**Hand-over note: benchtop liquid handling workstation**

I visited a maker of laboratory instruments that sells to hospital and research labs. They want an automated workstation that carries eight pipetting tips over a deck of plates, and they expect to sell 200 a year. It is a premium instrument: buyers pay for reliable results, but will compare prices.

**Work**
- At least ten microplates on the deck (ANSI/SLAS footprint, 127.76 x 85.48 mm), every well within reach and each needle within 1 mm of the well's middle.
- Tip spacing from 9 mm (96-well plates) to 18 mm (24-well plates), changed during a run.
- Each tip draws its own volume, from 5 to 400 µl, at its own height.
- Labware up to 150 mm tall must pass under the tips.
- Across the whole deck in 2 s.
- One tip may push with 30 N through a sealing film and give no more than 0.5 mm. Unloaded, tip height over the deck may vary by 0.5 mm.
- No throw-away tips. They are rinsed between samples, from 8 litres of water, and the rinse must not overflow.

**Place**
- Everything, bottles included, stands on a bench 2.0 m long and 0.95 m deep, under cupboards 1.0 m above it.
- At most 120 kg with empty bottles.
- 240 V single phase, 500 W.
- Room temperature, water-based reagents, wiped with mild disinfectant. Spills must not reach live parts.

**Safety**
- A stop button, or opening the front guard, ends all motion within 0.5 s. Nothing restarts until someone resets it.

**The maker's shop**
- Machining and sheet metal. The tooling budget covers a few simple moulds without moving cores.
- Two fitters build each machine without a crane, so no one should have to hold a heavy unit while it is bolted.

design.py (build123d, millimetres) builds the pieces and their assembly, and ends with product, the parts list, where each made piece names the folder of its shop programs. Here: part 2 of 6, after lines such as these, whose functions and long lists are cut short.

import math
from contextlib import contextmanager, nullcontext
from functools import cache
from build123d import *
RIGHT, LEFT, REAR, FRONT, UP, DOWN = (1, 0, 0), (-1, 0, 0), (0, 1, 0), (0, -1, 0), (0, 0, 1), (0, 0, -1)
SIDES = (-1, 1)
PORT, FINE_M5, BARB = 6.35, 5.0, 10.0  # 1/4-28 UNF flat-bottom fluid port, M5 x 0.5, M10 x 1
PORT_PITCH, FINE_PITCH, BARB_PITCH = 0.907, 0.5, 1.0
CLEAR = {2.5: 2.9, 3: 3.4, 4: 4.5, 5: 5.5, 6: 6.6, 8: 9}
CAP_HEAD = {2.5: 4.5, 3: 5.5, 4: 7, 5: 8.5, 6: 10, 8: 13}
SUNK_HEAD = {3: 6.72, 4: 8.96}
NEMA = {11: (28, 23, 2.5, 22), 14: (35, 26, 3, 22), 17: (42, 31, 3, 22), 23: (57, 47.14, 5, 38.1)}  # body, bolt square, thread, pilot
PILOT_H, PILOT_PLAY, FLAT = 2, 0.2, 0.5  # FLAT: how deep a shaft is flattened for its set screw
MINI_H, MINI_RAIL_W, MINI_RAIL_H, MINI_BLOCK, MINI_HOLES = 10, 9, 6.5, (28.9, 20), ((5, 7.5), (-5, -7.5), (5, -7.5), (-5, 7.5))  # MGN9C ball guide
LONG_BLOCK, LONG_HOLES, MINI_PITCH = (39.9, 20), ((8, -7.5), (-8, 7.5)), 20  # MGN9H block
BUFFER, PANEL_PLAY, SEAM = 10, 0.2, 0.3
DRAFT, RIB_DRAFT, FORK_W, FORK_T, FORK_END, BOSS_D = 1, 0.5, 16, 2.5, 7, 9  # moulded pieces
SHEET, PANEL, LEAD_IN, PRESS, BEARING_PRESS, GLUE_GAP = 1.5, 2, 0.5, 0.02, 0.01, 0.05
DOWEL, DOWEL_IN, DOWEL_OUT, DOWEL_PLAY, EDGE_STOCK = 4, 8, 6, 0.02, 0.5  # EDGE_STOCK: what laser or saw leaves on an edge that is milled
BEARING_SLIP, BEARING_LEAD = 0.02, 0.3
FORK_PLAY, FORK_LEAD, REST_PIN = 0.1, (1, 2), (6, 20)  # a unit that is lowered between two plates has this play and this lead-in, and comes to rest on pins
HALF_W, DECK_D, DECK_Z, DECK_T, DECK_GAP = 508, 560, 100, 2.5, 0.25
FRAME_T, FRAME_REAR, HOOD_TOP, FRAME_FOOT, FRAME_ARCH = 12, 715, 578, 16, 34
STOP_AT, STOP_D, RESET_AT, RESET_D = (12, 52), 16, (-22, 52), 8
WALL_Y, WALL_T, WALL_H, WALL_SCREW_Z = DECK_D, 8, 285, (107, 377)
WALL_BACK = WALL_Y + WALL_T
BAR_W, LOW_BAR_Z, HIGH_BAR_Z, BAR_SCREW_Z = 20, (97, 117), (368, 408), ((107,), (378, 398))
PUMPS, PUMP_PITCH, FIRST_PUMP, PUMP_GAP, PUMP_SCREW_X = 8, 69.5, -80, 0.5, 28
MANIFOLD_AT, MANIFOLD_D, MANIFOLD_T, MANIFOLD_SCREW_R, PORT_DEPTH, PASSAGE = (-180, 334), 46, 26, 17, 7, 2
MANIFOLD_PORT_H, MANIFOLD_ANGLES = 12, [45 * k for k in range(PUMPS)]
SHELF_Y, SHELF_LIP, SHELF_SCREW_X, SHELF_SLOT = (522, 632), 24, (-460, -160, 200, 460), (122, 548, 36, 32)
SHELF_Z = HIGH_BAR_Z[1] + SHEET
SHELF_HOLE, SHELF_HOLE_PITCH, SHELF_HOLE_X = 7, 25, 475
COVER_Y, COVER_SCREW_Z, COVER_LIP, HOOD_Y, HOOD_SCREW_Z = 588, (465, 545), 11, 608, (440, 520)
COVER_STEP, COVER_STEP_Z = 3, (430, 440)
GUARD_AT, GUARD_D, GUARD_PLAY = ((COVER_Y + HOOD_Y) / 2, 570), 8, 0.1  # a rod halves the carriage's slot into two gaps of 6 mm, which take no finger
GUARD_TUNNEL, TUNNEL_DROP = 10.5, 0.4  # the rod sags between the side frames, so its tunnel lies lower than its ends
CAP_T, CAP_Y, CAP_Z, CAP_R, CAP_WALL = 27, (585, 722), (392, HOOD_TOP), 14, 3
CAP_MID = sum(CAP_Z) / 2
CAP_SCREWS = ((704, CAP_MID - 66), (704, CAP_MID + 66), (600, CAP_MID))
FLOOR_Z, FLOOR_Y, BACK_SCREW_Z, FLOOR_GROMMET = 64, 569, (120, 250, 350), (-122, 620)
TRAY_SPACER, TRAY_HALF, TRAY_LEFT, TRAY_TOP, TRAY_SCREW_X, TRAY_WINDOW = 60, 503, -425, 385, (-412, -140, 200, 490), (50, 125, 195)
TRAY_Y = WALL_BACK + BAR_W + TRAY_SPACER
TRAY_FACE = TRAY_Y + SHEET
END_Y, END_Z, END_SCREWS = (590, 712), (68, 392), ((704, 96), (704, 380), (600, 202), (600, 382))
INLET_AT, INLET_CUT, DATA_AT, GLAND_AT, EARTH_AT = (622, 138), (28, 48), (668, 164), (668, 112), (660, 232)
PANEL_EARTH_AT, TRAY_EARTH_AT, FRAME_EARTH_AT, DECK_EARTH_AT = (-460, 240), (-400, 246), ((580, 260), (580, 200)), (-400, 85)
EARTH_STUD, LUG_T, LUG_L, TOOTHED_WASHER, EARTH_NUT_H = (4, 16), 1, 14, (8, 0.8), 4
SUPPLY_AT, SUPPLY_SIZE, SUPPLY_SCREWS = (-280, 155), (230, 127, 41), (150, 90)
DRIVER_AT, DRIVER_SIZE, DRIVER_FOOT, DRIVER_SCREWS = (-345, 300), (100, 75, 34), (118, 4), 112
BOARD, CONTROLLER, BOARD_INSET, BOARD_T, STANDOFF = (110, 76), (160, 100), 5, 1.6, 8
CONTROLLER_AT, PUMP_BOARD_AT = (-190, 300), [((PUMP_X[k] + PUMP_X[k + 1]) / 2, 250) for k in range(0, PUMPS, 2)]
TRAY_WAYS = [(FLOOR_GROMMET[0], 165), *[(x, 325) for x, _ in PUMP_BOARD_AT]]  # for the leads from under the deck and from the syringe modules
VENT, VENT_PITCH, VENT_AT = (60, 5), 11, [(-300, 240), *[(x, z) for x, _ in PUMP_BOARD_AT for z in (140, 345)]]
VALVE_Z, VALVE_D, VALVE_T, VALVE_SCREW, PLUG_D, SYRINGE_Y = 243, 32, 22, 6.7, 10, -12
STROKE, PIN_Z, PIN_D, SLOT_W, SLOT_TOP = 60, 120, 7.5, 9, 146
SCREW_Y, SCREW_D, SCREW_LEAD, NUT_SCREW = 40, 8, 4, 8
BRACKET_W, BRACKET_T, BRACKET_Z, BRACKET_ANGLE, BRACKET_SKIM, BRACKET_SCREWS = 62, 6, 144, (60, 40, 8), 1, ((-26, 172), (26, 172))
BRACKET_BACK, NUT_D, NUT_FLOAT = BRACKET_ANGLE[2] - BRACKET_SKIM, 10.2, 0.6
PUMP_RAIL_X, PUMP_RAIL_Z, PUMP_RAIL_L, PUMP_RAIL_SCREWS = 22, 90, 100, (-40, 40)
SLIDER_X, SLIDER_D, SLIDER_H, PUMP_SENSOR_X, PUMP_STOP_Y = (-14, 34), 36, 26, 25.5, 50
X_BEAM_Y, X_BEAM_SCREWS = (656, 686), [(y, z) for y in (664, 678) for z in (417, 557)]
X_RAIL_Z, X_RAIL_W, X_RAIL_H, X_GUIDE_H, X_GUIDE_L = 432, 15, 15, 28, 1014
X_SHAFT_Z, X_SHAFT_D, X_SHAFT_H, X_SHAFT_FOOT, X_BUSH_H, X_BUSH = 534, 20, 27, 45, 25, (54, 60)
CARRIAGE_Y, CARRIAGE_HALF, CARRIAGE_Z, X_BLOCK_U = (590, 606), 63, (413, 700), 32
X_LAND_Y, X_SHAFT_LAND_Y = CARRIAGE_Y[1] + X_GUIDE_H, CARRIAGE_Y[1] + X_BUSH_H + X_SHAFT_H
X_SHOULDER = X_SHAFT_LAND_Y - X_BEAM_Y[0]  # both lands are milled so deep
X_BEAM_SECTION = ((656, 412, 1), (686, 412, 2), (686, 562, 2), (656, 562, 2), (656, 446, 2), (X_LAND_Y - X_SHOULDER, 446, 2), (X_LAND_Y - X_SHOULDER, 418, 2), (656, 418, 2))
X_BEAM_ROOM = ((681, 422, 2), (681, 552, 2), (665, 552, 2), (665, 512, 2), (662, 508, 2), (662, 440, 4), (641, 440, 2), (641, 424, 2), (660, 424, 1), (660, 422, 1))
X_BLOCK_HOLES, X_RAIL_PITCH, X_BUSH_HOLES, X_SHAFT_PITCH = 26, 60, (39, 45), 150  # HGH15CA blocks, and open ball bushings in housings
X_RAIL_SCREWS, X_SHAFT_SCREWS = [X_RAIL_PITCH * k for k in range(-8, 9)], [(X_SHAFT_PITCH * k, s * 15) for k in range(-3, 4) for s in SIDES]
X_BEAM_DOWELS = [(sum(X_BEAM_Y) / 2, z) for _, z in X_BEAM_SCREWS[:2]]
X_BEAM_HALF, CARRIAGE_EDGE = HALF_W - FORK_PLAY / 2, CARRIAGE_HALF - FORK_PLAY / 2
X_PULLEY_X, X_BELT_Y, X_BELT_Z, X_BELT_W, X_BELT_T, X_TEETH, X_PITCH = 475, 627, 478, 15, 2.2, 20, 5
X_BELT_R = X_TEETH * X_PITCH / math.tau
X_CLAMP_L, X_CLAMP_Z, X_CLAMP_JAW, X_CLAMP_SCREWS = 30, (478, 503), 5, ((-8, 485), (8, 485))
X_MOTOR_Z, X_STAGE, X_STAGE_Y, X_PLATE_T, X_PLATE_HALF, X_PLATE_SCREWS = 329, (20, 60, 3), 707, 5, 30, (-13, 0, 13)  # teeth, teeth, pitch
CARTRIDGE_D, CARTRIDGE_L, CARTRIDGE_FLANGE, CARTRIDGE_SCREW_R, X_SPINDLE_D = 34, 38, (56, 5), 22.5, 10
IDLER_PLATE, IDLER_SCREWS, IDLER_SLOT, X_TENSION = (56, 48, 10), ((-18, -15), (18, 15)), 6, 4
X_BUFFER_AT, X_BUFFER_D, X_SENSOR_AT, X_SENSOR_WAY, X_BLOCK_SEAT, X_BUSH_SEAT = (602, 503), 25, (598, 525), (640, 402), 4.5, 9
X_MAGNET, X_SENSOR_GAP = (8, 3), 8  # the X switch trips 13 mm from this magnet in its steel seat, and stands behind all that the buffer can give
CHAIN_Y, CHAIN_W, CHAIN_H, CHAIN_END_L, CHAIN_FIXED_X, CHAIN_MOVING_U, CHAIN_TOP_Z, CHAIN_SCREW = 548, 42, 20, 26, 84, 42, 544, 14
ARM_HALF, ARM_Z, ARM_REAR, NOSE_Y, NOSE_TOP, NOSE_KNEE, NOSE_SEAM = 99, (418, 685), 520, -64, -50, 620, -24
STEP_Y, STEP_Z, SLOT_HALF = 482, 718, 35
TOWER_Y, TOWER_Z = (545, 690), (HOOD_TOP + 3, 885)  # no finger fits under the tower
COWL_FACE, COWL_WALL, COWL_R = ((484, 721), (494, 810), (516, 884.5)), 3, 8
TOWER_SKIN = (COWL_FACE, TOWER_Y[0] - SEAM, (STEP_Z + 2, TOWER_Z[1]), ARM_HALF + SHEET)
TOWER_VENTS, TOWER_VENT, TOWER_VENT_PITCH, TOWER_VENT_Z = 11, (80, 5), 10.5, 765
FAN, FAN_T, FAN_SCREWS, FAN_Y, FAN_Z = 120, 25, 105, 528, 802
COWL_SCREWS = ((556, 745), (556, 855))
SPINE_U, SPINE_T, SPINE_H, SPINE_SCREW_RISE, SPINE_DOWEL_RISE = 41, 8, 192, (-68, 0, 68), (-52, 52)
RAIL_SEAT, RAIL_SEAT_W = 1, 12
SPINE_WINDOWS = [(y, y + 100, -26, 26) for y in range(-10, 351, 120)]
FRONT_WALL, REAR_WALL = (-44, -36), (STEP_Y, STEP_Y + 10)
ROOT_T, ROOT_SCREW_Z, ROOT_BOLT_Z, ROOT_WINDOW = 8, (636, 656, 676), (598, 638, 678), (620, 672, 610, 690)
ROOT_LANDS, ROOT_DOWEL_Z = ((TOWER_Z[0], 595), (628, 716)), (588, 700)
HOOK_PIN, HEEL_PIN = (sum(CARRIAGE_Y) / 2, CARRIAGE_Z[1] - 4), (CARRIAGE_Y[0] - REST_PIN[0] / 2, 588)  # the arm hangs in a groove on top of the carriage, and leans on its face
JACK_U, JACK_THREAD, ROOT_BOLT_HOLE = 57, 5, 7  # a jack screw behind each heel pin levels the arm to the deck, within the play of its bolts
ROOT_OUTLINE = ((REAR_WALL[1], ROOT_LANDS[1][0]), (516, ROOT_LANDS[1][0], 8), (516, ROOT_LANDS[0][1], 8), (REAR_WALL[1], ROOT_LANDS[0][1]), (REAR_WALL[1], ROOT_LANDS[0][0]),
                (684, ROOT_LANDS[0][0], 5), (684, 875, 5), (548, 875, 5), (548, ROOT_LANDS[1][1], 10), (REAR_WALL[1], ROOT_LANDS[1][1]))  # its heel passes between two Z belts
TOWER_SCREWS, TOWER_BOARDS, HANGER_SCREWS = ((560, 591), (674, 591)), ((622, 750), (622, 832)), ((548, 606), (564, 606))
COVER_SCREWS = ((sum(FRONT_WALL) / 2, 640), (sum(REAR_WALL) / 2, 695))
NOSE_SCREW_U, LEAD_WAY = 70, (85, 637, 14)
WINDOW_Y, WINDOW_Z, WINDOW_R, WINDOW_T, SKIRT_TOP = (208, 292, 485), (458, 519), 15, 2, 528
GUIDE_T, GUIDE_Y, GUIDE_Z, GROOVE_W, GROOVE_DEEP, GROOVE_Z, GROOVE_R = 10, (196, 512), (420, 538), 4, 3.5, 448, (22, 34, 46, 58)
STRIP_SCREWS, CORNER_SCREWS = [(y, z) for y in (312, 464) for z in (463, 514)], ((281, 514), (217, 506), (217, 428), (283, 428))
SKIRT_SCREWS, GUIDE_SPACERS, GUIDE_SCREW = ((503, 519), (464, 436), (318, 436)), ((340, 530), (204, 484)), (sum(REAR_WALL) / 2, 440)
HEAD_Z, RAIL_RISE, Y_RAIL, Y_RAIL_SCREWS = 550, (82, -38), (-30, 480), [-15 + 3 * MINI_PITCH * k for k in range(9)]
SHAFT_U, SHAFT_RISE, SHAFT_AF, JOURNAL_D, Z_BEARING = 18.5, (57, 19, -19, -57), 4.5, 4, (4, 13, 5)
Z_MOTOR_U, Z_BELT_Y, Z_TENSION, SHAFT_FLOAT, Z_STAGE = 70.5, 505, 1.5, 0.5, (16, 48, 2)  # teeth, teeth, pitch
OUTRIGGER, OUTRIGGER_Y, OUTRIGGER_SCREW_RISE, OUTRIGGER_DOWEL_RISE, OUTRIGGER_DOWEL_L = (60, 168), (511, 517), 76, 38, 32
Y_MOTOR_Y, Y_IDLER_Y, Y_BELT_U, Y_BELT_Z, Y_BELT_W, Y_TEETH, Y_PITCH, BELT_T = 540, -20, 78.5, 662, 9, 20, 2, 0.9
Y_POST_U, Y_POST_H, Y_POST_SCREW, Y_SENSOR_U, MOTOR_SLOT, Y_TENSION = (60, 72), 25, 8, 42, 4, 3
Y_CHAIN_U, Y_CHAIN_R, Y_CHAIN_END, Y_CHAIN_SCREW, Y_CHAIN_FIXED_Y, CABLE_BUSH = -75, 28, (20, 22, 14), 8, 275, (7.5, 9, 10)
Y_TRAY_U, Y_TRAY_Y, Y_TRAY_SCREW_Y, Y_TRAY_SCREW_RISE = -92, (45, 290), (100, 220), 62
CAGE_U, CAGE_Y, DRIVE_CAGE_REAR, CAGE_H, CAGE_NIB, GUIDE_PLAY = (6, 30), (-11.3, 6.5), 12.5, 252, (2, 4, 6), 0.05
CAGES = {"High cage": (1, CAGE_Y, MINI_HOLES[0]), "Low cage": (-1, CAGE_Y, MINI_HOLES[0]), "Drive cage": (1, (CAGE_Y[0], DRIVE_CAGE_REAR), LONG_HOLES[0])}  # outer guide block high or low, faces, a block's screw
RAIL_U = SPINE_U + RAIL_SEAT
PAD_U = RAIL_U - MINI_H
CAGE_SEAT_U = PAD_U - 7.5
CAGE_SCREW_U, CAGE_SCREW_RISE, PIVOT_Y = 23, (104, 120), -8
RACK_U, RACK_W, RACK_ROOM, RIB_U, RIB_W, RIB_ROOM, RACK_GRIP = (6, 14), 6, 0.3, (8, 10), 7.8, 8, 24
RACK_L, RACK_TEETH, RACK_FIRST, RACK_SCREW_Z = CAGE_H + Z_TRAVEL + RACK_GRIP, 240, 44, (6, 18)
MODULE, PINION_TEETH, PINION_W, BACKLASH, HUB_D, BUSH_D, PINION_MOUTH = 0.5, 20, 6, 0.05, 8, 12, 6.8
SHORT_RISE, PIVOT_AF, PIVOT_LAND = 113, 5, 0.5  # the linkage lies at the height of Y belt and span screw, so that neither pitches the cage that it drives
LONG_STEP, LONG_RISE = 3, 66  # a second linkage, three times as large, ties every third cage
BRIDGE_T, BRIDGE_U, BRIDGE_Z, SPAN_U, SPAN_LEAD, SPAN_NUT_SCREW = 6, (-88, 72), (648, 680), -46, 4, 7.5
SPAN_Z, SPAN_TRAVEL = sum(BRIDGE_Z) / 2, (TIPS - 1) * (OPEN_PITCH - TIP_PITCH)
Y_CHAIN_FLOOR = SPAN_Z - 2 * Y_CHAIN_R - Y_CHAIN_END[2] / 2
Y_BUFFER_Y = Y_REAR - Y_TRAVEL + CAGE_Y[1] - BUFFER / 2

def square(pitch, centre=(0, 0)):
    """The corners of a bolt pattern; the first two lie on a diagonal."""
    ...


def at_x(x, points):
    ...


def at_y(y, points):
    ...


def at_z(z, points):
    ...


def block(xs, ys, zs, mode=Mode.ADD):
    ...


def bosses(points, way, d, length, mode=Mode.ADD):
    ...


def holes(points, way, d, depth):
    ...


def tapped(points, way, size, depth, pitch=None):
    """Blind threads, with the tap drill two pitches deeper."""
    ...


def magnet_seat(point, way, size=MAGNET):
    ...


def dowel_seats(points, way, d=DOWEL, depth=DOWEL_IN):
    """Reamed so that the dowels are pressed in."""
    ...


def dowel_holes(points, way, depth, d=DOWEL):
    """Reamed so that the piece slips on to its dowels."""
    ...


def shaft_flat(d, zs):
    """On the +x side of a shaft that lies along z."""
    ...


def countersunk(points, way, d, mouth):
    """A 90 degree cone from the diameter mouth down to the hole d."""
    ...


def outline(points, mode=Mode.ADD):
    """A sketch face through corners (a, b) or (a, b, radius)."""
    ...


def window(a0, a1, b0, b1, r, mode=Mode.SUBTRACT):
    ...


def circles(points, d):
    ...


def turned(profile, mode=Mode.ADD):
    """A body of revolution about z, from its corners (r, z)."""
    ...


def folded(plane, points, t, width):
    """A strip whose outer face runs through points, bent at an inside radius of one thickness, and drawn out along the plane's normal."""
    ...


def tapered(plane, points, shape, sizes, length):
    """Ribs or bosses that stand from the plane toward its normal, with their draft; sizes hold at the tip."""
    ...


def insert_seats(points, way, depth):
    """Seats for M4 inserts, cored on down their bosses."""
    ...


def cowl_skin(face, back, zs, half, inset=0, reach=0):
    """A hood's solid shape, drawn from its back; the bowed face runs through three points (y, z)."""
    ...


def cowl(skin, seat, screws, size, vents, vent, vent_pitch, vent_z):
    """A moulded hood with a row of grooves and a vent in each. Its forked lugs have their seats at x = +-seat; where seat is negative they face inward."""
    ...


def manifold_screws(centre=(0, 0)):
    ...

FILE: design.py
def make_manifold():
    """The hose feeds the middle; eight radial 1/4-28 flat-bottom ports feed the valves."""
    r = MANIFOLD_D / 2
    with BuildPart() as part:
        turned([(0, 0), (r, 0), (r, MANIFOLD_T - 1), (r - 1, MANIFOLD_T), (0, MANIFOLD_T)])
        holes([(0, 0, MANIFOLD_T)], DOWN, BARB, 9)
        holes([(0, 0, MANIFOLD_T)], DOWN, BARB - BARB_PITCH, MANIFOLD_T - 9)
        holes(at_z(0, manifold_screws()), UP, CLEAR[3], MANIFOLD_T)
        with Locations((0, 0, MANIFOLD_PORT_H)), PolarLocations(r, PUMPS):
            for d, depth in ((PORT, PORT_DEPTH), (round(PORT - PORT_PITCH, 2), PORT_DEPTH + 2 * PORT_PITCH), (PASSAGE, r - 3)):
                Cylinder(d / 2, 2 * depth, rotation=(0, 90, 0), mode=Mode.SUBTRACT)
    return part.part


def chain_screws(x):
    return [(x, CHAIN_Y + s * CHAIN_SCREW) for s in SIDES]


def make_shelf():
    half = HALF_W - PUMP_GAP
    x, y, w, d = SHELF_SLOT
    with BuildPart() as part:
        folded(Plane.YZ.offset(-half), [(SHELF_Y[1], 0), (SHELF_Y[0], 0), (SHELF_Y[0], -SHELF_LIP)], SHEET, 2 * half)
        with BuildSketch():
            window(x - w / 2, x + w / 2, y - d / 2, y + d / 2, 8, Mode.ADD)
        extrude(amount=-SHEET, mode=Mode.SUBTRACT)
        holes([(x, WALL_BACK + BAR_W / 2, 0) for x in SHELF_SCREW_X], DOWN, CLEAR[4], SHEET)
        holes(at_z(0, chain_screws(CHAIN_FIXED_X)), DOWN, CLEAR[3], SHEET)
        holes([(at, CHAIN_Y, 0) for at in row(-SHELF_HOLE_X, SHELF_HOLE_PITCH, 2 * SHELF_HOLE_X) if not CHAIN_FIXED_X - CHAIN_END_L < at < x + w], DOWN, SHELF_HOLE, SHEET)
    return part.part


def edge_screws(heights):
    return [(s * (HALF_W + FRAME_T / 2), z) for s in SIDES for z in heights]


def make_beam_cover():
    half = HALF_W + FRAME_T
    with BuildPart() as part:
        folded(Plane.YZ.offset(-half), [(-COVER_STEP, SHELF_Z + 3), (-COVER_STEP, COVER_STEP_Z[0]), (0, COVER_STEP_Z[1]), (0, HOOD_TOP), (-COVER_LIP, HOOD_TOP)], SHEET, 2 * half)
        holes(at_y(0, edge_screws(COVER_SCREW_Z)), FRONT, CLEAR[4], SHEET)
    return part.part


def make_beam_hood():
    half = HALF_W + FRAME_T
    with BuildPart() as part:
        folded(Plane.YZ.offset(-half), [(SHEET, END_Z[1] + 1), (SHEET, HOOD_TOP), (HOOD_Y - FRAME_REAR, HOOD_TOP)], SHEET, 2 * half)
        holes(at_y(0, edge_screws(HOOD_SCREW_Z)), REAR, CLEAR[4], SHEET)
    return part.part


def make_guard_rod():
    """From side frame to side frame, through the X carriage."""
    with BuildPart() as part:
        bosses([(-HALF_W - FRAME_T, 0, 0)], RIGHT, GUARD_D, 2 * (HALF_W + FRAME_T))
    return part.part


def beam_cap_skin(inset=0):
    half = (CAP_Z[1] - CAP_Z[0]) / 2
    with BuildPart(mode=Mode.PRIVATE) as skin:
        with BuildSketch(Plane.YZ):
            window(CAP_Y[0] + inset, CAP_Y[1] - inset, inset - half, half - inset, CAP_R - inset, Mode.ADD)
        extrude(amount=CAP_T - inset, taper=DRAFT)
        fillet(skin.faces().sort_by(Axis.X)[-1].edges(), CAP_R - 2 - inset)
    return skin.part


def make_beam_cap():
    """About the middle of its height, so that one piece serves both ends."""
    screws = [(y, z - CAP_MID) for y, z in CAP_SCREWS]
    with BuildPart() as part:
        add(beam_cap_skin())
        add(beam_cap_skin(CAP_WALL), mode=Mode.SUBTRACT)
        with BuildPart():
            tapered(Plane((CAP_T - 1, 0, 0), UP, LEFT), [(z, y) for y, z in screws], Circle, [BOSS_D / 2], CAP_T - 1)
            insert_seats(at_x(0, screws), RIGHT, CAP_T)
            add(beam_cap_skin(CAP_WALL - 1), mode=Mode.INTERSECT)
    return part.part


def board_screws(centre=(0, 0), size=BOARD):
    return square(tuple(length - 2 * BOARD_INSET for length in size), centre)


def driver_screws():
    return [(DRIVER_AT[0] + s * DRIVER_SCREWS / 2, DRIVER_AT[1]) for s in SIDES]


TRAY_BOARDS = [("Controller board", CONTROLLER_AT, CONTROLLER), *[("Drive board", centre, BOARD) for centre in PUMP_BOARD_AT]]
TRAY_SCREWS = [(x, z) for x in TRAY_SCREW_X for z in WALL_SCREW_Z]


def make_electronics_tray():
    """Stays in the machine, and is the bay's floor too. Supply, driver and boards face the rear, where they are plugged in with the panel off."""
    (half, low, high), (way_w, way_h) = TRAY_WINDOW, SHELF_SLOT[2:]
    with BuildPart() as part:
        folded(Plane.YZ.offset(-TRAY_HALF), [(FLOOR_Y, FLOOR_Z), (TRAY_FACE, FLOOR_Z), (TRAY_FACE, TRAY_TOP)], SHEET, 2 * TRAY_HALF)
        with BuildSketch(Plane.XZ.offset(-TRAY_FACE)):
            window(-TRAY_HALF - 20, TRAY_LEFT, FLOOR_Z + 16, TRAY_TOP + 20, 10, Mode.ADD)
            for x, _ in PUMP_BOARD_AT:
                window(x - half, x + half, low, high, 10, Mode.ADD)
            with Locations(*TRAY_WAYS):
                RectangleRounded(way_w, way_h, 8)
        extrude(amount=SHEET, mode=Mode.SUBTRACT)
        holes(at_y(TRAY_Y, TRAY_SCREWS + square(SUPPLY_SCREWS, SUPPLY_AT) + driver_screws()), REAR, CLEAR[4], SHEET)
        holes(at_y(TRAY_Y, [TRAY_EARTH_AT]), REAR, EARTH_STUD[0], SHEET)
        holes(at_y(TRAY_Y, [p for _, centre, size in TRAY_BOARDS for p in board_screws(centre, size)]), REAR, 4.2, SHEET)
        holes([(*FLOOR_GROMMET, FLOOR_Z)], UP, 14, SHEET)
    return part.part


def make_rear_panel():
    """A plain cover, whose flange closes the floor up to the tray."""
    half = HALF_W - 2
    with BuildPart() as part:
        folded(Plane.YZ.offset(-half), [(TRAY_FACE + SEAM - FRAME_REAR, FLOOR_Z), (SHEET, FLOOR_Z), (SHEET, END_Z[1])], SHEET, 2 * half)
        block((-HALF_W - FRAME_T, HALF_W + FRAME_T), (0, SHEET), (FLOOR_Z + 20, END_Z[1]))
        with BuildSketch(Plane.XZ):
            with Locations(*VENT_AT), GridLocations(0, VENT_PITCH, 1, 3):
                SlotOverall(*VENT)
        extrude(amount=-SHEET, mode=Mode.SUBTRACT)
        holes(at_y(0, edge_screws(BACK_SCREW_Z)), REAR, CLEAR[4], SHEET)
        holes(at_y(0, [PANEL_EARTH_AT]), REAR, EARTH_STUD[0], SHEET)
    return part.part


def end_plate():
    window(*END_Y, *END_Z, 3, Mode.ADD)
    circles(END_SCREWS, CLEAR[4])


def make_end_plate():
    with BuildPart() as part:
        with BuildSketch(Plane.YZ):
            end_plate()
        extrude(amount=PANEL)
    return part.part


def inlet_screws():
    return [(INLET_AT[0] + s * 20, INLET_AT[1]) for s in SIDES]


def make_inlet_plate():
    with BuildPart() as part:
        with BuildSketch(Plane.YZ):
            end_plate()
            with Locations(INLET_AT):
                Rectangle(*INLET_CUT, mode=Mode.SUBTRACT)  # IEC 60320 C14 inlet with switch and fuse
            circles(inlet_screws(), CLEAR[3])
            circles([DATA_AT], STOP_D + PANEL_PLAY)
            circles([GLAND_AT], 12 + PANEL_PLAY)
            circles([EARTH_AT], EARTH_STUD[0])
        extrude(amount=PANEL)
    return part.part


def board(size=BOARD):
    with BuildPart() as part:
        with BuildSketch():
            RectangleRounded(*size, 2)
            circles(board_screws(size=size), 3.2)
        extrude(amount=BOARD_T)
    return part.part


def make_drive_board():
    return board()


def make_level_board():
    return board()


def make_controller_board():
    return board(CONTROLLER)


# Syringe module

def valve_screws():
    return [(s * VALVE_SCREW, VALVE_Z + s * VALVE_SCREW) for s in SIDES]


def pump_screws():
    return [(s * PUMP_SCREW_X, z - DECK_Z) for s in SIDES for z in WALL_SCREW_Z]


def make_pump_plate():
    slot_foot = PIN_Z - STROKE - PIN_D / 2
    with BuildPart() as part:
        with BuildSketch(Plane.XZ):
            Rectangle(PUMP_PITCH - PUMP_GAP, WALL_H, align=(Align.CENTER, Align.MIN))
            with Locations((0, (slot_foot + SLOT_TOP) / 2)):
                SlotOverall(SLOT_TOP - slot_foot, SLOT_W, rotation=90, mode=Mode.SUBTRACT)
            circles(pump_screws() + valve_screws(), CLEAR[3])
            circles([(0, VALVE_Z)], 8.1)
        extrude(amount=-WALL_T)
        countersunk(at_y(0, pump_screws()), REAR, CLEAR[3], SUNK_HEAD[3])
        tapped(at_y(WALL_T, [*BRACKET_SCREWS, *[(PUMP_RAIL_X, PUMP_RAIL_Z + z) for z in PUMP_RAIL_SCREWS]]), FRONT, 3, 5.8)
    return part.part


def make_motor_bracket():
    """Stock angle, about the middle of its heel. Back and motor seat are milled square to each other; its screws stand beside the motor, and are tightened with the slider at the foot of its stroke."""
    _, bolts, _, pilot = NEMA[17]
    motor = (0, SCREW_Y - WALL_T)
    with BuildPart() as part:
        block((-BRACKET_W / 2, BRACKET_W / 2), (0, BRACKET_ANGLE[0] - BRACKET_SKIM), (0, BRACKET_T))
        block((-BRACKET_W / 2, BRACKET_W / 2), (0, BRACKET_BACK), (0, BRACKET_ANGLE[1]))
        holes(at_z(0, [motor]), UP, pilot + PILOT_PLAY, BRACKET_T)
        holes(at_z(0, square(bolts, motor)[:2]), UP, CLEAR[3], BRACKET_T)
        holes([(PUMP_SENSOR_X, motor[1], 0)], UP, FINE_M5, BRACKET_T)
        holes([(PUMP_SENSOR_X, PUMP_STOP_Y - WALL_T, 0)], UP, 4, BRACKET_T)
        holes([(x, 0, z - BRACKET_Z) for x, z in BRACKET_SCREWS], REAR, CLEAR[3], BRACKET_BACK)
    return part.part


def slider_screws():
    return [(PUMP_RAIL_X + across, length) for length, across in LONG_HOLES]


def make_plunger_slider():
    """About the drive pin, on the face that lies on the guide block. The nut floats in its bore, and finds the screw before it is tightened."""
    nut_y = SCREW_Y - WALL_T - MINI_H
    with BuildPart() as part:
        block(SLIDER_X, (0, SLIDER_D), (-SLIDER_H / 2, SLIDER_H / 2))
        holes([(0, nut_y, SLIDER_H / 2)], DOWN, NUT_D + NUT_FLOAT, SLIDER_H)
        holes([(s * NUT_SCREW, nut_y, SLIDER_H / 2) for s in SIDES], DOWN, CLEAR[3], SLIDER_H)
        magnet_seat((PUMP_SENSOR_X, nut_y, SLIDER_H / 2), DOWN)
        tapped([(0, 0, 0)], REAR, 3, 8)
        holes(at_y(0, slider_screws()), REAR, CLEAR[3], SLIDER_D)
        holes(at_y(SLIDER_D, slider_screws()), FRONT, 6.2, SLIDER_D - 7.5)
    return part.part


EYE_T = 8
PIN_L = WALL_T + MINI_H - SYRINGE_Y - EYE_T / 2

def make_drive_pin():
    r, bore = PIN_D / 2, CLEAR[3] / 2
    with BuildPart() as part:
        turned([(bore, 0), (r, 0), (r, PIN_L - 0.3), (r - 0.3, PIN_L), (bore, PIN_L)])
    return part.part


# X axis

def cartridge_screws(centre=(0, 0)):
    return [(centre[0] + s * CARTRIDGE_SCREW_R, centre[1]) for s in SIDES]


X_LANDS = ((X_LAND_Y, X_RAIL_Z - X_RAIL_W / 2, X_BEAM_SECTION[4][1]), (X_SHAFT_LAND_Y, X_SHAFT_Z - X_SHAFT_FOOT / 2, X_BEAM_SECTION[3][1]))  # y, shoulder, upper edge


def x_beam_end(side):
    """The corners (x, z) of a milled end, from its lead-in up."""
    (inset, rise), low, high = FORK_LEAD, X_BEAM_SECTION[1][1], X_BEAM_SECTION[2][1]
    return [(side * (X_BEAM_HALF - inset), low), (side * X_BEAM_HALF, low + rise), (side * X_BEAM_HALF, high)]


def make_x_beam():
    """Rail and shaft lie on milled lands, each standing on its shoulder. It is lowered between the side frames on to their pins."""
    face, back = X_BEAM_Y
    with BuildPart() as part:
        with BuildSketch(Plane.YZ):
            outline(X_BEAM_SECTION)
            outline(X_BEAM_ROOM, Mode.SUBTRACT)
        extrude(amount=HALF_W, both=True)
        with BuildSketch(Plane.XZ):
            outline([*x_beam_end(1), *x_beam_end(-1)[::-1]])
        extrude(amount=-back, mode=Mode.INTERSECT)
        for y, low, high in X_LANDS:
            block((-HALF_W, HALF_W), (y - X_SHOULDER, y), (low, high), Mode.SUBTRACT)
        for s in SIDES:
            tapped(at_x(s * X_BEAM_HALF, X_BEAM_SCREWS), (-s, 0, 0), 5, 11)
            dowel_seats(at_x(s * X_BEAM_HALF, X_BEAM_DOWELS), (-s, 0, 0))
        holes([(x, X_LAND_Y, X_RAIL_Z) for x in X_RAIL_SCREWS], REAR, 4, 9)
        holes([(x, X_SHAFT_LAND_Y, X_SHAFT_Z + z) for x, z in X_SHAFT_SCREWS], REAR, 5, 9)
        holes([(X_PULLEY_X + x, face, X_BELT_Z + z) for x, z in IDLER_SCREWS], REAR, 5, 8)
        holes(at_y(face, cartridge_screws((-X_PULLEY_X, X_BELT_Z))), REAR, 4, 8)
        holes([(-X_PULLEY_X, face, X_BELT_Z)], REAR, CARTRIDGE_D + 0.1, back - face)
        tapped([(x - X_PULLEY_X, back, X_BEAM_SCREWS[0][1]) for x in X_PLATE_SCREWS], FRONT, 4, 9)
    return part.part


X_BEARING = (10, 26, 8)


def make_bearing_cartridge():
    """About the face of its flange that lies on the beam; a 6000 bearing sits in each end."""
    (flange, lip), (_, bearing, deep), r = CARTRIDGE_FLANGE, X_BEARING, CARTRIDGE_D / 2
    end, seat, waist = CARTRIDGE_L - lip, bearing - BEARING_PRESS, bearing / 2 - 2
    with BuildPart() as part:
        turned([(seat / 2 + LEAD_IN, -lip), (flange / 2 - LEAD_IN, -lip), (flange / 2, LEAD_IN - lip), (flange / 2, 0), (r, 0), (r, end - LEAD_IN), (r - LEAD_IN, end), (seat / 2 + LEAD_IN, end),
                (seat / 2, end - LEAD_IN), (seat / 2, end - deep), (waist, end - deep), (waist, deep - lip), (seat / 2, deep - lip), (seat / 2, LEAD_IN - lip)])
        holes(at_z(-lip, cartridge_screws()), UP, CLEAR[4], lip)
    return part.part


SPINDLE_Y, SPINDLE_FLATS = (616, 713), (28, 20)


def make_x_spindle():
    """Its collar lies between the two inner rings; about the beam's face."""
    r, collar = X_SPINDLE_D / 2, 6.5
    front, rear = (y - X_BEAM_Y[0] for y in SPINDLE_Y)
    a, b = X_BEARING[2] - CARTRIDGE_FLANGE[1], CARTRIDGE_L - CARTRIDGE_FLANGE[1] - X_BEARING[2]
    with BuildPart() as part:
        turned([(0, front), (r - LEAD_IN, front), (r, front + LEAD_IN), (r, a), (collar, a), (collar, b), (r, b), (r, rear - LEAD_IN), (r - LEAD_IN, rear), (0, rear)])
        shaft_flat(X_SPINDLE_D, (front, front + SPINDLE_FLATS[0]))
        shaft_flat(X_SPINDLE_D, (rear - SPINDLE_FLATS[1], rear))
    return part.part


def make_x_motor_plate():
    """About the motor's shaft."""
    size, bolts, _, pilot = NEMA[23]
    rise = X_BEAM_SCREWS[0][1] - X_MOTOR_Z
    with BuildPart() as part:
        with BuildSketch(Plane.XZ):
            window(-X_PLATE_HALF, X_PLATE_HALF, -size / 2 - 4, rise + 22, 4, Mode.ADD)
            circles([(0, 0)], pilot + PILOT_PLAY)
            circles(square(bolts), CLEAR[5])
            with Locations(*[(x, rise) for x in X_PLATE_SCREWS]):
                SlotCenterToCenter(5, CLEAR[4], rotation=90, mode=Mode.SUBTRACT)
        extrude(amount=-X_PLATE_T)
    return part.part


def make_idler_plate():
    """Its slots tension the X belt."""
    with BuildPart() as part:
        with BuildSketch(Plane.XZ):
            RectangleRounded(*IDLER_PLATE[:2], 4)
            circles([(0, 0)], 8)
            with Locations(*IDLER_SCREWS):
                SlotCenterToCenter(X_TENSION, IDLER_SLOT, mode=Mode.SUBTRACT)
        extrude(amount=IDLER_PLATE[2])
    return part.part


def x_block_screws():
    return [p for s in SIDES for p in square(X_BLOCK_HOLES, (s * X_BLOCK_U, X_RAIL_Z))]


def x_bush_screws():
    return [p for s in SIDES for p in square(X_BUSH_HOLES, (s * X_BLOCK_U, X_SHAFT_Z))]


def jack_screws():
    return [(s * JACK_U, HEEL_PIN[1]) for s in SIDES]


HOOK_GROOVE = (REST_PIN[0] + DOWEL_PLAY, HOOK_PIN[1] - REST_PIN[0] / 2)  # width, floor


def make_x_carriage():
    """Of steel, as the whole arm bends it through the slot in the cover. The root plates come down over its edges, and their pins into the groove in its top. The guard rod runs through its tunnel without touching."""
    t, (low, high), (inset, rise), (groove, floor) = CARRIAGE_Y[1] - CARRIAGE_Y[0], CARRIAGE_Z, FORK_LEAD, HOOK_GROOVE
    right = [(CARRIAGE_EDGE, low), (CARRIAGE_EDGE, high - rise), (CARRIAGE_EDGE - inset, high)]
    with BuildPart() as part:
        with BuildSketch(Plane.XZ):
            outline([*right, *[(-u, z) for u, z in right[::-1]]])
            window(-40, 40, 586, 672, 12)
            window(-45, 45, 456, 476, 8)
        extrude(amount=-t)
        block((-CARRIAGE_HALF, CARRIAGE_HALF), ((t - groove) / 2, (t + groove) / 2), (floor, high), Mode.SUBTRACT)
        holes([(-CARRIAGE_HALF, GUARD_AT[0] - CARRIAGE_Y[0], GUARD_AT[1] - TUNNEL_DROP)], RIGHT, GUARD_TUNNEL, 2 * CARRIAGE_HALF)
        for points, size, seat in ((x_block_screws() + list(X_CLAMP_SCREWS), 4, X_BLOCK_SEAT), (x_bush_screws(), 8, X_BUSH_SEAT)):
            holes(at_y(0, points), REAR, CLEAR[size], t)
            holes(at_y(0, points), REAR, CAP_HEAD[size] + 1, seat)
        holes(at_y(0, jack_screws()), REAR, JACK_THREAD, t)
        magnet_seat((-CARRIAGE_EDGE, X_SENSOR_AT[0] - CARRIAGE_Y[0], X_SENSOR_AT[1]), RIGHT, X_MAGNET)
        for s in SIDES:
            tapped([(s * CARRIAGE_EDGE, t / 2, z) for z in ROOT_BOLT_Z], (-s, 0, 0), 6, 14)
    return part.part


def make_x_belt_clamp():
    """The belt's upper run slides in from the rear, and its teeth lie in the grooves. The thin lower jaw passes over the pulleys' flanges while a buffer gives."""
    deep, mouth, floor = X_BELT_Y + X_BELT_W / 2 + 2 - CARRIAGE_Y[1], X_BELT_W + 2.5, X_BELT_Z + X_BELT_R
    with BuildPart() as part:
        block((-X_CLAMP_L / 2, X_CLAMP_L / 2), (0, deep), X_CLAMP_Z)
        block((-X_CLAMP_L, X_CLAMP_L), (deep - mouth, deep), (floor, floor + X_BELT_T), Mode.SUBTRACT)
        block((-X_CLAMP_L, X_CLAMP_L), (deep - mouth - 2, deep), (X_CLAMP_Z[0], floor - X_CLAMP_JAW), Mode.SUBTRACT)
        holes([(k * X_PITCH, deep, floor - 0.5) for k in range(-2, 3)], FRONT, 3.2, mouth)
        holes(at_y(0, X_CLAMP_SCREWS), REAR, 5, 8)
    return part.part


def make_chain_hanger():
    foot = CHAIN_TOP_Z + CHAIN_H / 2
    with BuildPart() as part:
        folded(Plane.XZ.offset(-CHAIN_Y - CHAIN_W / 2 - 2), [(CARRIAGE_HALF, HANGER_SCREWS[0][1] + 8), (CARRIAGE_HALF, foot), (CHAIN_MOVING_U - CHAIN_END_L / 2, foot)], PANEL, CHAIN_W + 4)
        holes(at_x(CARRIAGE_HALF, HANGER_SCREWS), LEFT, CLEAR[4], PANEL)
        holes(at_z(foot, chain_screws(CHAIN_MOVING_U)), UP, CLEAR[3], PANEL)
    return part.part


# Arm

SPINE_MID = SPINE_U + SPINE_T / 2
ROOT_MID = CARRIAGE_HALF + ROOT_T / 2
GUIDE_U = ARM_HALF - GUIDE_T
SHAFTS = [(s * SHAFT_U, HEAD_Z + rise) for s in SIDES for rise in SHAFT_RISE]
Z_MOTORS = [(s * Z_MOTOR_U, HEAD_Z + rise) for s in SIDES for rise in SHAFT_RISE]
SPINE_SCREWS, SPINE_DOWELS = ([(s * SPINE_MID, HEAD_Z + rise) for s in SIDES for rise in rises] for rises in (SPINE_SCREW_RISE, SPINE_DOWEL_RISE))
ROOT_SCREWS, ROOT_DOWELS = ([(s * ROOT_MID, z) for s in SIDES for z in heights] for heights in (ROOT_SCREW_Z, ROOT_DOWEL_Z))
OUTRIGGER_SCREWS, OUTRIGGER_DOWELS = ([(0, HEAD_Z + s * rise) for s in SIDES] for rise in (OUTRIGGER_SCREW_RISE, OUTRIGGER_DOWEL_RISE))
RAILS = [s * rise for s in SIDES for rise in RAIL_RISE]
RAIL_SEATS = [(math.copysign(abs(rise) + MINI_RAIL_W / 2, rise), math.copysign(abs(rise) + MINI_RAIL_W / 2 - RAIL_SEAT_W, rise)) for rise in RAILS]
Y_POST_SCREWS = [(sum(Y_POST_U) / 2, Y_BELT_Z + s * Y_POST_SCREW) for s in SIDES]


def make_spine_plate():
    """About the middle of its height; turned over, it serves on the left. Each rail is pushed against the outer shoulder of its seat, and dowels carry that line to the bulkheads."""
    (front, rear), half = (FRONT_WALL[1], REAR_WALL[0]), SPINE_H / 2
    fixings = [*[(y, z - HEAD_Z) for y, z in GUIDE_SPACERS], *[(y, Y_TRAY_SCREW_RISE) for y in Y_TRAY_SCREW_Y]]
    with BuildPart() as part:
        with BuildSketch(Plane.YZ):
            outline([(front, -half), (rear, -half), (rear, half), (front, half)])
            for room in SPINE_WINDOWS:
                window(*room, 16)
            circles([(y, rise) for y in Y_RAIL_SCREWS for rise in RAILS], 3)
            circles([(y, s * z) for y, z in fixings for s in SIDES], 4)
        extrude(amount=SPINE_T / 2, both=True)
        for seat in RAIL_SEATS:
            block((-SPINE_T / 2, RAIL_SEAT - SPINE_T / 2), (front, rear), seat, Mode.SUBTRACT)
        for y, way in ((front, REAR), (rear, FRONT)):
            tapped([(0, y, rise) for rise in SPINE_SCREW_RISE], way, 4, 14)
            dowel_seats([(0, y, rise) for rise in SPINE_DOWEL_RISE], way)
        tapped([(0, Y_BUFFER_Y, half)], DOWN, 4, 8)
    return part.part


def bearing_seats(y, way, t):
    _, d, deep = Z_BEARING
    holes(at_y(y, SHAFTS), way, d - 3, t)
    holes(at_y(y, SHAFTS), way, d - BEARING_PRESS, deep)
    countersunk(at_y(y, SHAFTS), way, d - BEARING_PRESS, d + 2 * BEARING_LEAD)


def make_front_bulkhead():
    """Its seats open to the front, so that each Z shaft goes in, and comes out, by itself."""
    t, low, high = FRONT_WALL[1] - FRONT_WALL[0], ARM_Z[0] + SHEET, ARM_Z[1] - SHEET
    with BuildPart() as part:
        with BuildSketch(Plane.XZ):
            window(-ARM_HALF, ARM_HALF, low, high, 3, Mode.ADD)
            for s in SIDES:
                window(s * 56, s * 88, 445, 625, 8)
            circles(SPINE_SCREWS + Y_POST_SCREWS, CLEAR[4])
            circles([(SPAN_U, SPAN_Z)], 12)
            circles([(0, SPAN_Z)], 4)
        extrude(amount=t)
        bearing_seats(-t, REAR, t)
        dowel_holes(at_y(0, SPINE_DOWELS), FRONT, t)
        for s in SIDES:
            tapped([(s * ARM_HALF, -t / 2, COVER_SCREWS[0][1])], (-s, 0, 0), 4, 8)
        tapped([(s * NOSE_SCREW_U, -t / 2, low) for s in SIDES], UP, 4, 8)
        tapped([(s * (NOSE_SCREW_U + 14), -t / 2, high) for s in SIDES], DOWN, 4, 8)
    return part.part


def z_motor_screws(motor):
    return square(NEMA[14][1], motor)[:2]


def make_rear_bulkhead():
    """The Z motors slide in its slots to tension their belts."""
    t, span_room = REAR_WALL[1] - REAR_WALL[0], NEMA[11][0] / 2 + 2
    right = [(GUIDE_U, 426, 3), (GUIDE_U, GUIDE_Z[1] + 7, 5), (ARM_HALF, GUIDE_Z[1] + 7, 2), (ARM_HALF, STEP_Z, 2), (SLOT_HALF, STEP_Z, 1), (SLOT_HALF, ARM_Z[1] + 2, 5)]
    with BuildPart() as part:
        with BuildSketch(Plane.XZ):
            outline([*right, *[(-p[0], *p[1:]) for p in right[::-1]]])
            window(SPAN_U - span_room, SPAN_U + span_room, SPAN_Z - span_room, SPAN_Z + span_room, 4)
            window(Y_BELT_U - 7, Y_BELT_U + 7, Y_BELT_Z - 10, Y_BELT_Z + 10, 4)
            with Locations(*Z_MOTORS):
                SlotCenterToCenter(Z_TENSION, NEMA[14][3] + PILOT_PLAY, mode=Mode.SUBTRACT)
            with Locations(*[p for motor in Z_MOTORS for p in z_motor_screws(motor)]):
                SlotCenterToCenter(Z_TENSION, MOTOR_SLOT, mode=Mode.SUBTRACT)
            circles(SPINE_SCREWS + ROOT_SCREWS, CLEAR[4])
            circles([(s * LEAD_WAY[0], LEAD_WAY[1]) for s in SIDES], LEAD_WAY[2])
            circles([(0, SPAN_Z), *OUTRIGGER_SCREWS], 4)
            circles([(Y_SENSOR_U, SPAN_Z)], FINE_M5)
        extrude(amount=-t)
        bearing_seats(0, REAR, t)
        dowel_holes(at_y(0, SPINE_DOWELS), REAR, t)
        dowel_holes(at_y(t, ROOT_DOWELS), FRONT, DOWEL_OUT + 1)
        dowel_seats(at_y(0, OUTRIGGER_DOWELS), REAR, depth=t)
        for s in SIDES:
            tapped([(s * ARM_HALF, t / 2, COVER_SCREWS[1][1])], (-s, 0, 0), 4, 8)
            tapped([(s * GUIDE_U, t / 2, GUIDE_SCREW[1])], (-s, 0, 0), 4, 8)
    return part.part


def make_outrigger():
    """A third bearing for each Z shaft, so that its pulley runs between two. These bearings stay on their shafts and float in its bores: with two screws out it slides off, and any belt can be changed."""
    t, bore = OUTRIGGER_Y[1] - OUTRIGGER_Y[0], Z_BEARING[1] + BEARING_SLIP
    with BuildPart() as part:
        with BuildSketch(Plane.XZ), Locations((0, HEAD_Z)):
            RectangleRounded(*OUTRIGGER, 6)
        extrude(amount=t)
        holes(at_y(-t, SHAFTS), REAR, bore, t)
        countersunk(at_y(-t, SHAFTS), REAR, bore, bore + 2 * BEARING_LEAD)
        dowel_holes(at_y(0, OUTRIGGER_DOWELS), FRONT, t)
        holes(at_y(0, OUTRIGGER_SCREWS), FRONT, CLEAR[4], t)
        countersunk(at_y(0, OUTRIGGER_SCREWS), FRONT, CLEAR[4], SUNK_HEAD[4])
    return part.part


def y_chain_screws():
    return [(Y_CHAIN_U + s * Y_CHAIN_SCREW, Y_CHAIN_FIXED_Y) for s in SIDES]


def y_tray_screws():
    return [(y, HEAD_Z + Y_TRAY_SCREW_RISE) for y in Y_TRAY_SCREW_Y]


def make_chain_tray():
    """On the left spine; the Y chain unrolls on it."""
    spine, low = -SPINE_U - SPINE_T, Y_CHAIN_FLOOR - SHEET
    with BuildPart() as part:
        folded(Plane.XZ.offset(-Y_TRAY_Y[1]), [(spine, HEAD_Z + Y_TRAY_SCREW_RISE + 8), (spine, low), (Y_TRAY_U, low), (Y_TRAY_U, low + 10)], SHEET, Y_TRAY_Y[1] - Y_TRAY_Y[0])
        holes(at_x(spine, y_tray_screws()), LEFT, CLEAR[4], SHEET)
        holes(at_z(low, y_chain_screws()), UP, CLEAR[3], SHEET)
    return part.part


def make_root_plate():
    """Hangs the arm on the X carriage and carries the Y motor and the boards. Dowels set it to the bulkhead, and two pins to the carriage, off which the arm lifts once its bolts are out."""
    _, bolts, _, pilot = NEMA[17]
    with BuildPart() as part:
        with BuildSketch(Plane.YZ):
            outline(ROOT_OUTLINE)
            window(*ROOT_WINDOW, 12)
            for y, z in TOWER_BOARDS:
                window(y - 40, y + 40, z - 27, z + 27, 10)
            with Locations((Y_MOTOR_Y, Y_BELT_Z)):
                SlotCenterToCenter(Y_TENSION, pilot + PILOT_PLAY, mode=Mode.SUBTRACT)
            with Locations(*square(bolts, (Y_MOTOR_Y, Y_BELT_Z))):
                SlotCenterToCenter(Y_TENSION, MOTOR_SLOT, mode=Mode.SUBTRACT)
            circles([(sum(CARRIAGE_Y) / 2, z) for z in ROOT_BOLT_Z], ROOT_BOLT_HOLE)
            circles([*TOWER_SCREWS, *HANGER_SCREWS, *COWL_SCREWS], 4)
            circles([p for centre in TOWER_BOARDS for p in board_screws(centre)], 3)
        extrude(amount=ROOT_T / 2, both=True)
        tapped([(0, REAR_WALL[1], z) for z in ROOT_SCREW_Z], REAR, 4, 12)
        dowel_seats([(0, REAR_WALL[1], z) for z in ROOT_DOWEL_Z], REAR)
        dowel_seats(at_x(-ROOT_T / 2, (HOOK_PIN, HEEL_PIN)), RIGHT, REST_PIN[0], ROOT_T)
    return part.part


def make_idler_post():
    """About the Y idler's axis."""
    foot = FRONT_WALL[1] - Y_IDLER_Y
    with BuildPart() as part:
        block(Y_POST_U, (foot, 8), (-Y_POST_H / 2, Y_POST_H / 2))
        holes([(Y_POST_U[0], 0, 0)], RIGHT, 5, Y_POST_U[1] - Y_POST_U[0])
        tapped([(u, foot, z - Y_BELT_Z) for u, z in Y_POST_SCREWS], REAR, 4, 10)
    return part.part


SHAFT_Y = (FRONT_WALL[0], FRONT_WALL[0] + Z_BEARING[2] + SHAFT_FLOAT, REAR_WALL[0], OUTRIGGER_Y[1])
SHAFT_FLAT_Y, SHAFT_FLAT_L, SHAFT_LEAD = Z_BELT_Y - 8, 6, ((2.2, 0), (3.3, -3))


def make_z_shaft():
    """Square bar with a journal at each end; about its front shoulder, which stands clear of the ring. A cone leads the square into the pinion."""
    tip, _, shoulder, tail = (y - SHAFT_Y[1] for y in SHAFT_Y)
    r, flat = JOURNAL_D / 2, SHAFT_FLAT_Y - SHAFT_Y[1]
    with BuildPart() as part:
        turned([(0, tip), (r - 0.3, tip), (r, tip + 0.3), (r, tail - 0.3), (r - 0.3, tail), (0, tail)])
        with BuildSketch():
            Rectangle(SHAFT_AF, SHAFT_AF)
        extrude(amount=shoulder)
        turned([*[(at, shoulder + z) for at, z in SHAFT_LEAD], (SHAFT_LEAD[1][0], shoulder)], Mode.SUBTRACT)
        shaft_flat(JOURNAL_D, (flat - SHAFT_FLAT_L / 2, flat + SHAFT_FLAT_L / 2))
    return part.part


def groove_path(r):
    """Level from the guide's rear edge, round a quarter turn, and down through its lower edge."""
    y = WINDOW_Y[1]
    with BuildLine() as path:
        FilletPolyline((GUIDE_Y[1] + GROOVE_W, GROOVE_Z + r), (y - r, GROOVE_Z + r), (y - r, GUIDE_Z[0] - GROOVE_W), radius=r)
    return path.wire()


def lead_guide(side):
    """About its outer face, in which four grooves lead the tip lines to the middle of the arm."""
    inward = (-side, 0, 0)
    with BuildPart() as part:
        with BuildSketch(Plane.YZ):
            window(*GUIDE_Y, *GUIDE_Z, 3, Mode.ADD)
            circles([*STRIP_SCREWS, *CORNER_SCREWS, *SKIRT_SCREWS], 3)
            circles([*GUIDE_SPACERS, GUIDE_SCREW], CLEAR[4])
        extrude(amount=-side * GUIDE_T)
        countersunk(at_x(0, [*GUIDE_SPACERS, GUIDE_SCREW]), inward, CLEAR[4], SUNK_HEAD[4])
        with BuildSketch(Plane.YZ):
            add([Face(path.offset_2d(GROOVE_W / 2)) for path in GROOVES])
        extrude(amount=-side * GROOVE_DEEP, mode=Mode.SUBTRACT)
    return part.part


GROOVES = [groove_path(r) for r in GROOVE_R]


def make_left_lead_guide():
    return lead_guide(-1)


def make_right_lead_guide():
    return lead_guide(1)


def make_window_strip():
    with BuildPart() as part:
        with BuildSketch(Plane.YZ):
            window(WINDOW_Y[1] + SEAM, WINDOW_Y[2] - SEAM, WINDOW_Z[0] + SEAM, WINDOW_Z[1] - SEAM, 1, Mode.ADD)
            circles(STRIP_SCREWS, CLEAR[3])
        extrude(amount=WINDOW_T / 2, both=True)
    return part.part


def make_window_corner():
    front, rear, top = WINDOW_Y[0] + SEAM, WINDOW_Y[1] - SEAM, WINDOW_Z[1] - SEAM
    with BuildPart() as part:
        with BuildSketch(Plane.YZ):
            outline([(front, ARM_Z[0], 1), (rear, ARM_Z[0], 1), (rear, top, 1), (front, top, WINDOW_R - SEAM)])
            circles(CORNER_SCREWS, CLEAR[3])
        extrude(amount=WINDOW_T / 2, both=True)
    return part.part


def arm_cover(side):
    """About its inner face, with a flange over the arm and one under it."""
    (low, high), out, reach, bend = ARM_Z, side * SHEET, -side * (ARM_HALF - SLOT_HALF), 2 * SHEET
    with BuildPart() as part:
        with BuildSketch(Plane.YZ):
            outline([(NOSE_Y, low), (NOSE_SEAM - 2, low), (NOSE_SEAM - 2, low + bend + 1), (NOSE_SEAM, low + bend + 1), (NOSE_SEAM, low + bend), (WINDOW_Y[0], low + bend), (WINDOW_Y[0], WINDOW_Z[1], WINDOW_R),
                     (WINDOW_Y[2], WINDOW_Z[1]), (WINDOW_Y[2], SKIRT_TOP), (ARM_REAR, SKIRT_TOP), (ARM_REAR, TOWER_Z[0]), (TOWER_Y[0] - SEAM, TOWER_Z[0]), (TOWER_Y[0] - SEAM, STEP_Z), (STEP_Y, STEP_Z),
                     (STEP_Y, high - bend - 1), (STEP_Y - 2, high - bend - 1), (STEP_Y - 2, high - bend), (NOSE_SEAM, high - bend), (NOSE_SEAM, high - bend - 1), (NOSE_SEAM - 2, high - bend - 1),
                     (NOSE_SEAM - 2, high), (NOSE_TOP, high, 3), (NOSE_Y, NOSE_KNEE)])
            circles(COVER_SCREWS, CLEAR[4])
        extrude(amount=out)
        folded(Plane.XZ.offset(2 - STEP_Y), [(out, high - 10), (out, high), (reach, high)], SHEET, STEP_Y - 2 - NOSE_SEAM)
        folded(Plane.XZ.offset(-WINDOW_Y[0]), [(out, low + 10), (out, low), (reach + side * 8, low)], SHEET, WINDOW_Y[0] - NOSE_SEAM)
    return part.part


def make_left_arm_cover():
    return arm_cover(-1)


def make_right_arm_cover():
    return arm_cover(1)


def arm_skirt(side):
    """The angled panel under the window; its flanges close the arm's underside and rear."""
    low, out, front, bend = ARM_Z[0], side * SHEET, WINDOW_Y[1] + SEAM, 2 * SHEET
    with BuildPart() as part:
        with BuildSketch(Plane.YZ):
            outline([(front, low + bend), (ARM_REAR - 6, low + bend), (ARM_REAR - 6, low + 6), (ARM_REAR - bend, low + 6), (ARM_REAR - bend, SKIRT_TOP - SEAM), (WINDOW_Y[2] + SEAM, SKIRT_TOP - SEAM),
                     (WINDOW_Y[2] + SEAM, WINDOW_Z[0]), (front, WINDOW_Z[0])])
            circles(SKIRT_SCREWS, CLEAR[3])
        extrude(amount=out)
        folded(Plane.XZ.offset(6 - ARM_REAR), [(out, low + 6), (out, low), (-side * (ARM_HALF - SLOT_HALF - 8), low)], SHEET, ARM_REAR - 6 - front)
        folded(Plane.XY.offset(low + 6), [(out, ARM_REAR - 6), (out, ARM_REAR), (-side * (ARM_HALF - 1), ARM_REAR)], SHEET, SKIRT_TOP - SEAM - low - 6)
    return part.part


def make_left_arm_skirt():
    return arm_skirt(-1)


def make_right_arm_skirt():
    return arm_skirt(1)


def nose_screws():
    y = sum(FRONT_WALL) / 2
    return [(s * NOSE_SCREW_U, y, ARM_Z[0]) for s in SIDES], [(s * (NOSE_SCREW_U + 14), y, ARM_Z[1]) for s in SIDES]


def make_nose_cover():
    (low, high), half = ARM_Z, ARM_HALF - SEAM
    under, over = nose_screws()
    with BuildPart() as part:
        folded(Plane.YZ.offset(-half), [(NOSE_SEAM - SEAM, low), (NOSE_Y, low), (NOSE_Y, NOSE_KNEE), (NOSE_TOP, high), (NOSE_SEAM - SEAM, high)], SHEET, 2 * half)
        holes(under, UP, CLEAR[4], SHEET)
        holes(over, DOWN, CLEAR[4], SHEET)
    return part.part


def make_tower_cover():
    (front, rear), (low, high), half = TOWER_Y, TOWER_Z, ARM_HALF + SHEET
    with BuildPart() as part:
        folded(Plane.XY.offset(low), [(-half, front), (-half, rear), (half, rear), (half, front)], SHEET, high - low - 5)
        for s in SIDES:
            block((s * ARM_HALF, s * half), (front, rear - 5), (high - 5, high))
            holes(at_x(s * half, TOWER_SCREWS), (-s, 0, 0), CLEAR[4], SHEET)
        folded(Plane.YZ.offset(2 - ARM_HALF), [(rear, high - 10), (rear, high), (front, high)], SHEET, 2 * ARM_HALF - 4)
    return part.part

def make_tower_cowl():
    """Two cored bosses carry the fan."""
    fan, front = square(FAN_SCREWS, (0, FAN_Z))[:2], COWL_FACE[0][0]
    with BuildPart() as part:
        cowl(TOWER_SKIN, -CARRIAGE_HALF - ROOT_T, COWL_SCREWS, 4, TOWER_VENTS, TOWER_VENT, TOWER_VENT_PITCH, TOWER_VENT_Z)
        with BuildPart():
            tapered(Plane((0, front, 0), UP, REAR), [(z, x) for x, z in fan], Circle, [BOSS_D / 2], FAN_Y - front)
            insert_seats(at_y(FAN_Y, fan), FRONT, FAN_Y - front)
            add(cowl_skin(*TOWER_SKIN, COWL_WALL - 1), mode=Mode.INTERSECT)
    return part.part


# Head

PIVOTS = [(PIVOT_Y, s * rise) for s in SIDES for rise in (LONG_RISE, SHORT_RISE)]


def cage_screws(name):
    high, ys, hole = CAGES[name]
    return [p for rise in RAIL_RISE for p in square((2 * hole[0], 2 * hole[1]), (sum(ys) / 2, high * rise))]


def cage_back(name):
    """What stands on a cage's back, as (ys, zs, u): a pad for each guide block, and last the nib that the outer block is pushed against."""
    (high, ys, _), half, (rise, width, length) = CAGES[name], MINI_BLOCK[1] / 2, CAGE_NIB
    (outer, inner), middle = RAIL_RISE, sum(ys) / 2
    steps = [(ys, inner - half, inner + half, PAD_U), (ys, outer - half, outer + half + length, PAD_U), ((middle - width / 2, middle + width / 2), outer + half, outer + half + length, PAD_U + rise)]
    return [(across, sorted((high * a, high * b)), u) for across, a, b, u in steps]


def cage(name):
    """Holds one rack by its ribs, and one pinion in any of four bores. It is screwed to two guide blocks that already stand on their rails. The nib sets only its height;
    its lean is set by a square on its long face, within the play of the screws, which is 1.5 mm each way at the needle."""
    (inner, outer), (front, rear), half = CAGE_U, CAGES[name][1], CAGE_H / 2
    bores = [(SHAFT_U, front, z) for z in SHAFT_RISE]
    with BuildPart() as part:
        block(CAGE_U, (front, rear), (-half, half))
        for ys, zs, u in cage_back(name):
            block((outer, u), ys, zs)
        if rear > CAGE_Y[1]:
            block((inner, RAIL_U), (CAGE_Y[1], rear), (BRIDGE_Z[0] - HEAD_Z, half), Mode.SUBTRACT)
        with BuildSketch(Plane.XY.offset(-half)):
            with Locations((inner, 0)):
                Rectangle(RACK_U[1] - inner + RACK_ROOM, RACK_W + 2 * GUIDE_PLAY, align=(Align.MIN, Align.CENTER))
            with Locations((sum(RIB_U) / 2, 0)):
                Rectangle(RIB_U[1] - RIB_U[0] + 2 * GUIDE_PLAY, RIB_ROOM)
        extrude(amount=CAGE_H, mode=Mode.SUBTRACT)
        holes(bores, REAR, HUB_D + GUIDE_PLAY, rear - front)
        holes(bores, REAR, BUSH_D, PINION_W / 2 + 0.1 - front)
        holes(at_x(inner, cage_screws(name)), RIGHT, CLEAR[3], PAD_U - inner)
        holes(at_x(inner, cage_screws(name)), RIGHT, 5.8, CAGE_SEAT_U - inner)
        holes([(CAGE_SCREW_U, front, s * z) for s in ((1,) if rear > CAGE_Y[1] else SIDES) for z in CAGE_SCREW_RISE], REAR, 3, rear - front)
        tapped(at_x(inner, PIVOTS), RIGHT, 3, 8)
    return part.part


def make_high_cage():
    return cage("High cage")


def make_low_cage():
    return cage("Low cage")


def make_drive_cage():
    """The rear one, through which the belt drives the head. It is thicker, for two long blocks that bear 37 N m where the belt asks 5.5, and the bridge stands on its ledge."""
    return cage("Drive cage")


def make_rack():
    """About its lower end; the first tooth gap is centred at RACK_FIRST."""
    pitch, line, slope = math.pi * MODULE, RACK_U[1] - MODULE, math.tan(math.radians(20))
    gap = [(line + rise, s * (pitch / 4 + BACKLASH / 2 + rise * slope)) for rise, s in ((MODULE, -1), (-1.25 * MODULE, -1), (-1.25 * MODULE, 1), (MODULE, 1))]
    with BuildPart() as part:
        with BuildSketch(Plane.XZ):
            outline([(RACK_U[0], 0), (RACK_U[1], 0), *[(u, RACK_FIRST + k * pitch + z) for k in range(RACK_TEETH) for u, z in gap], (RACK_U[1], RACK_L), (RACK_U[0], RACK_L)])
        extrude(amount=RACK_W / 2, both=True)
        block(RIB_U, (-RIB_W / 2, RIB_W / 2), (0, RACK_L))
        holes([(RACK_U[1], 0, z) for z in RACK_SCREW_Z], LEFT, 3, RACK_U[1] - RACK_U[0])
        tapped([(sum(RACK_U) / 2, 0, RACK_L)], DOWN, 3, 8)
    return part.part
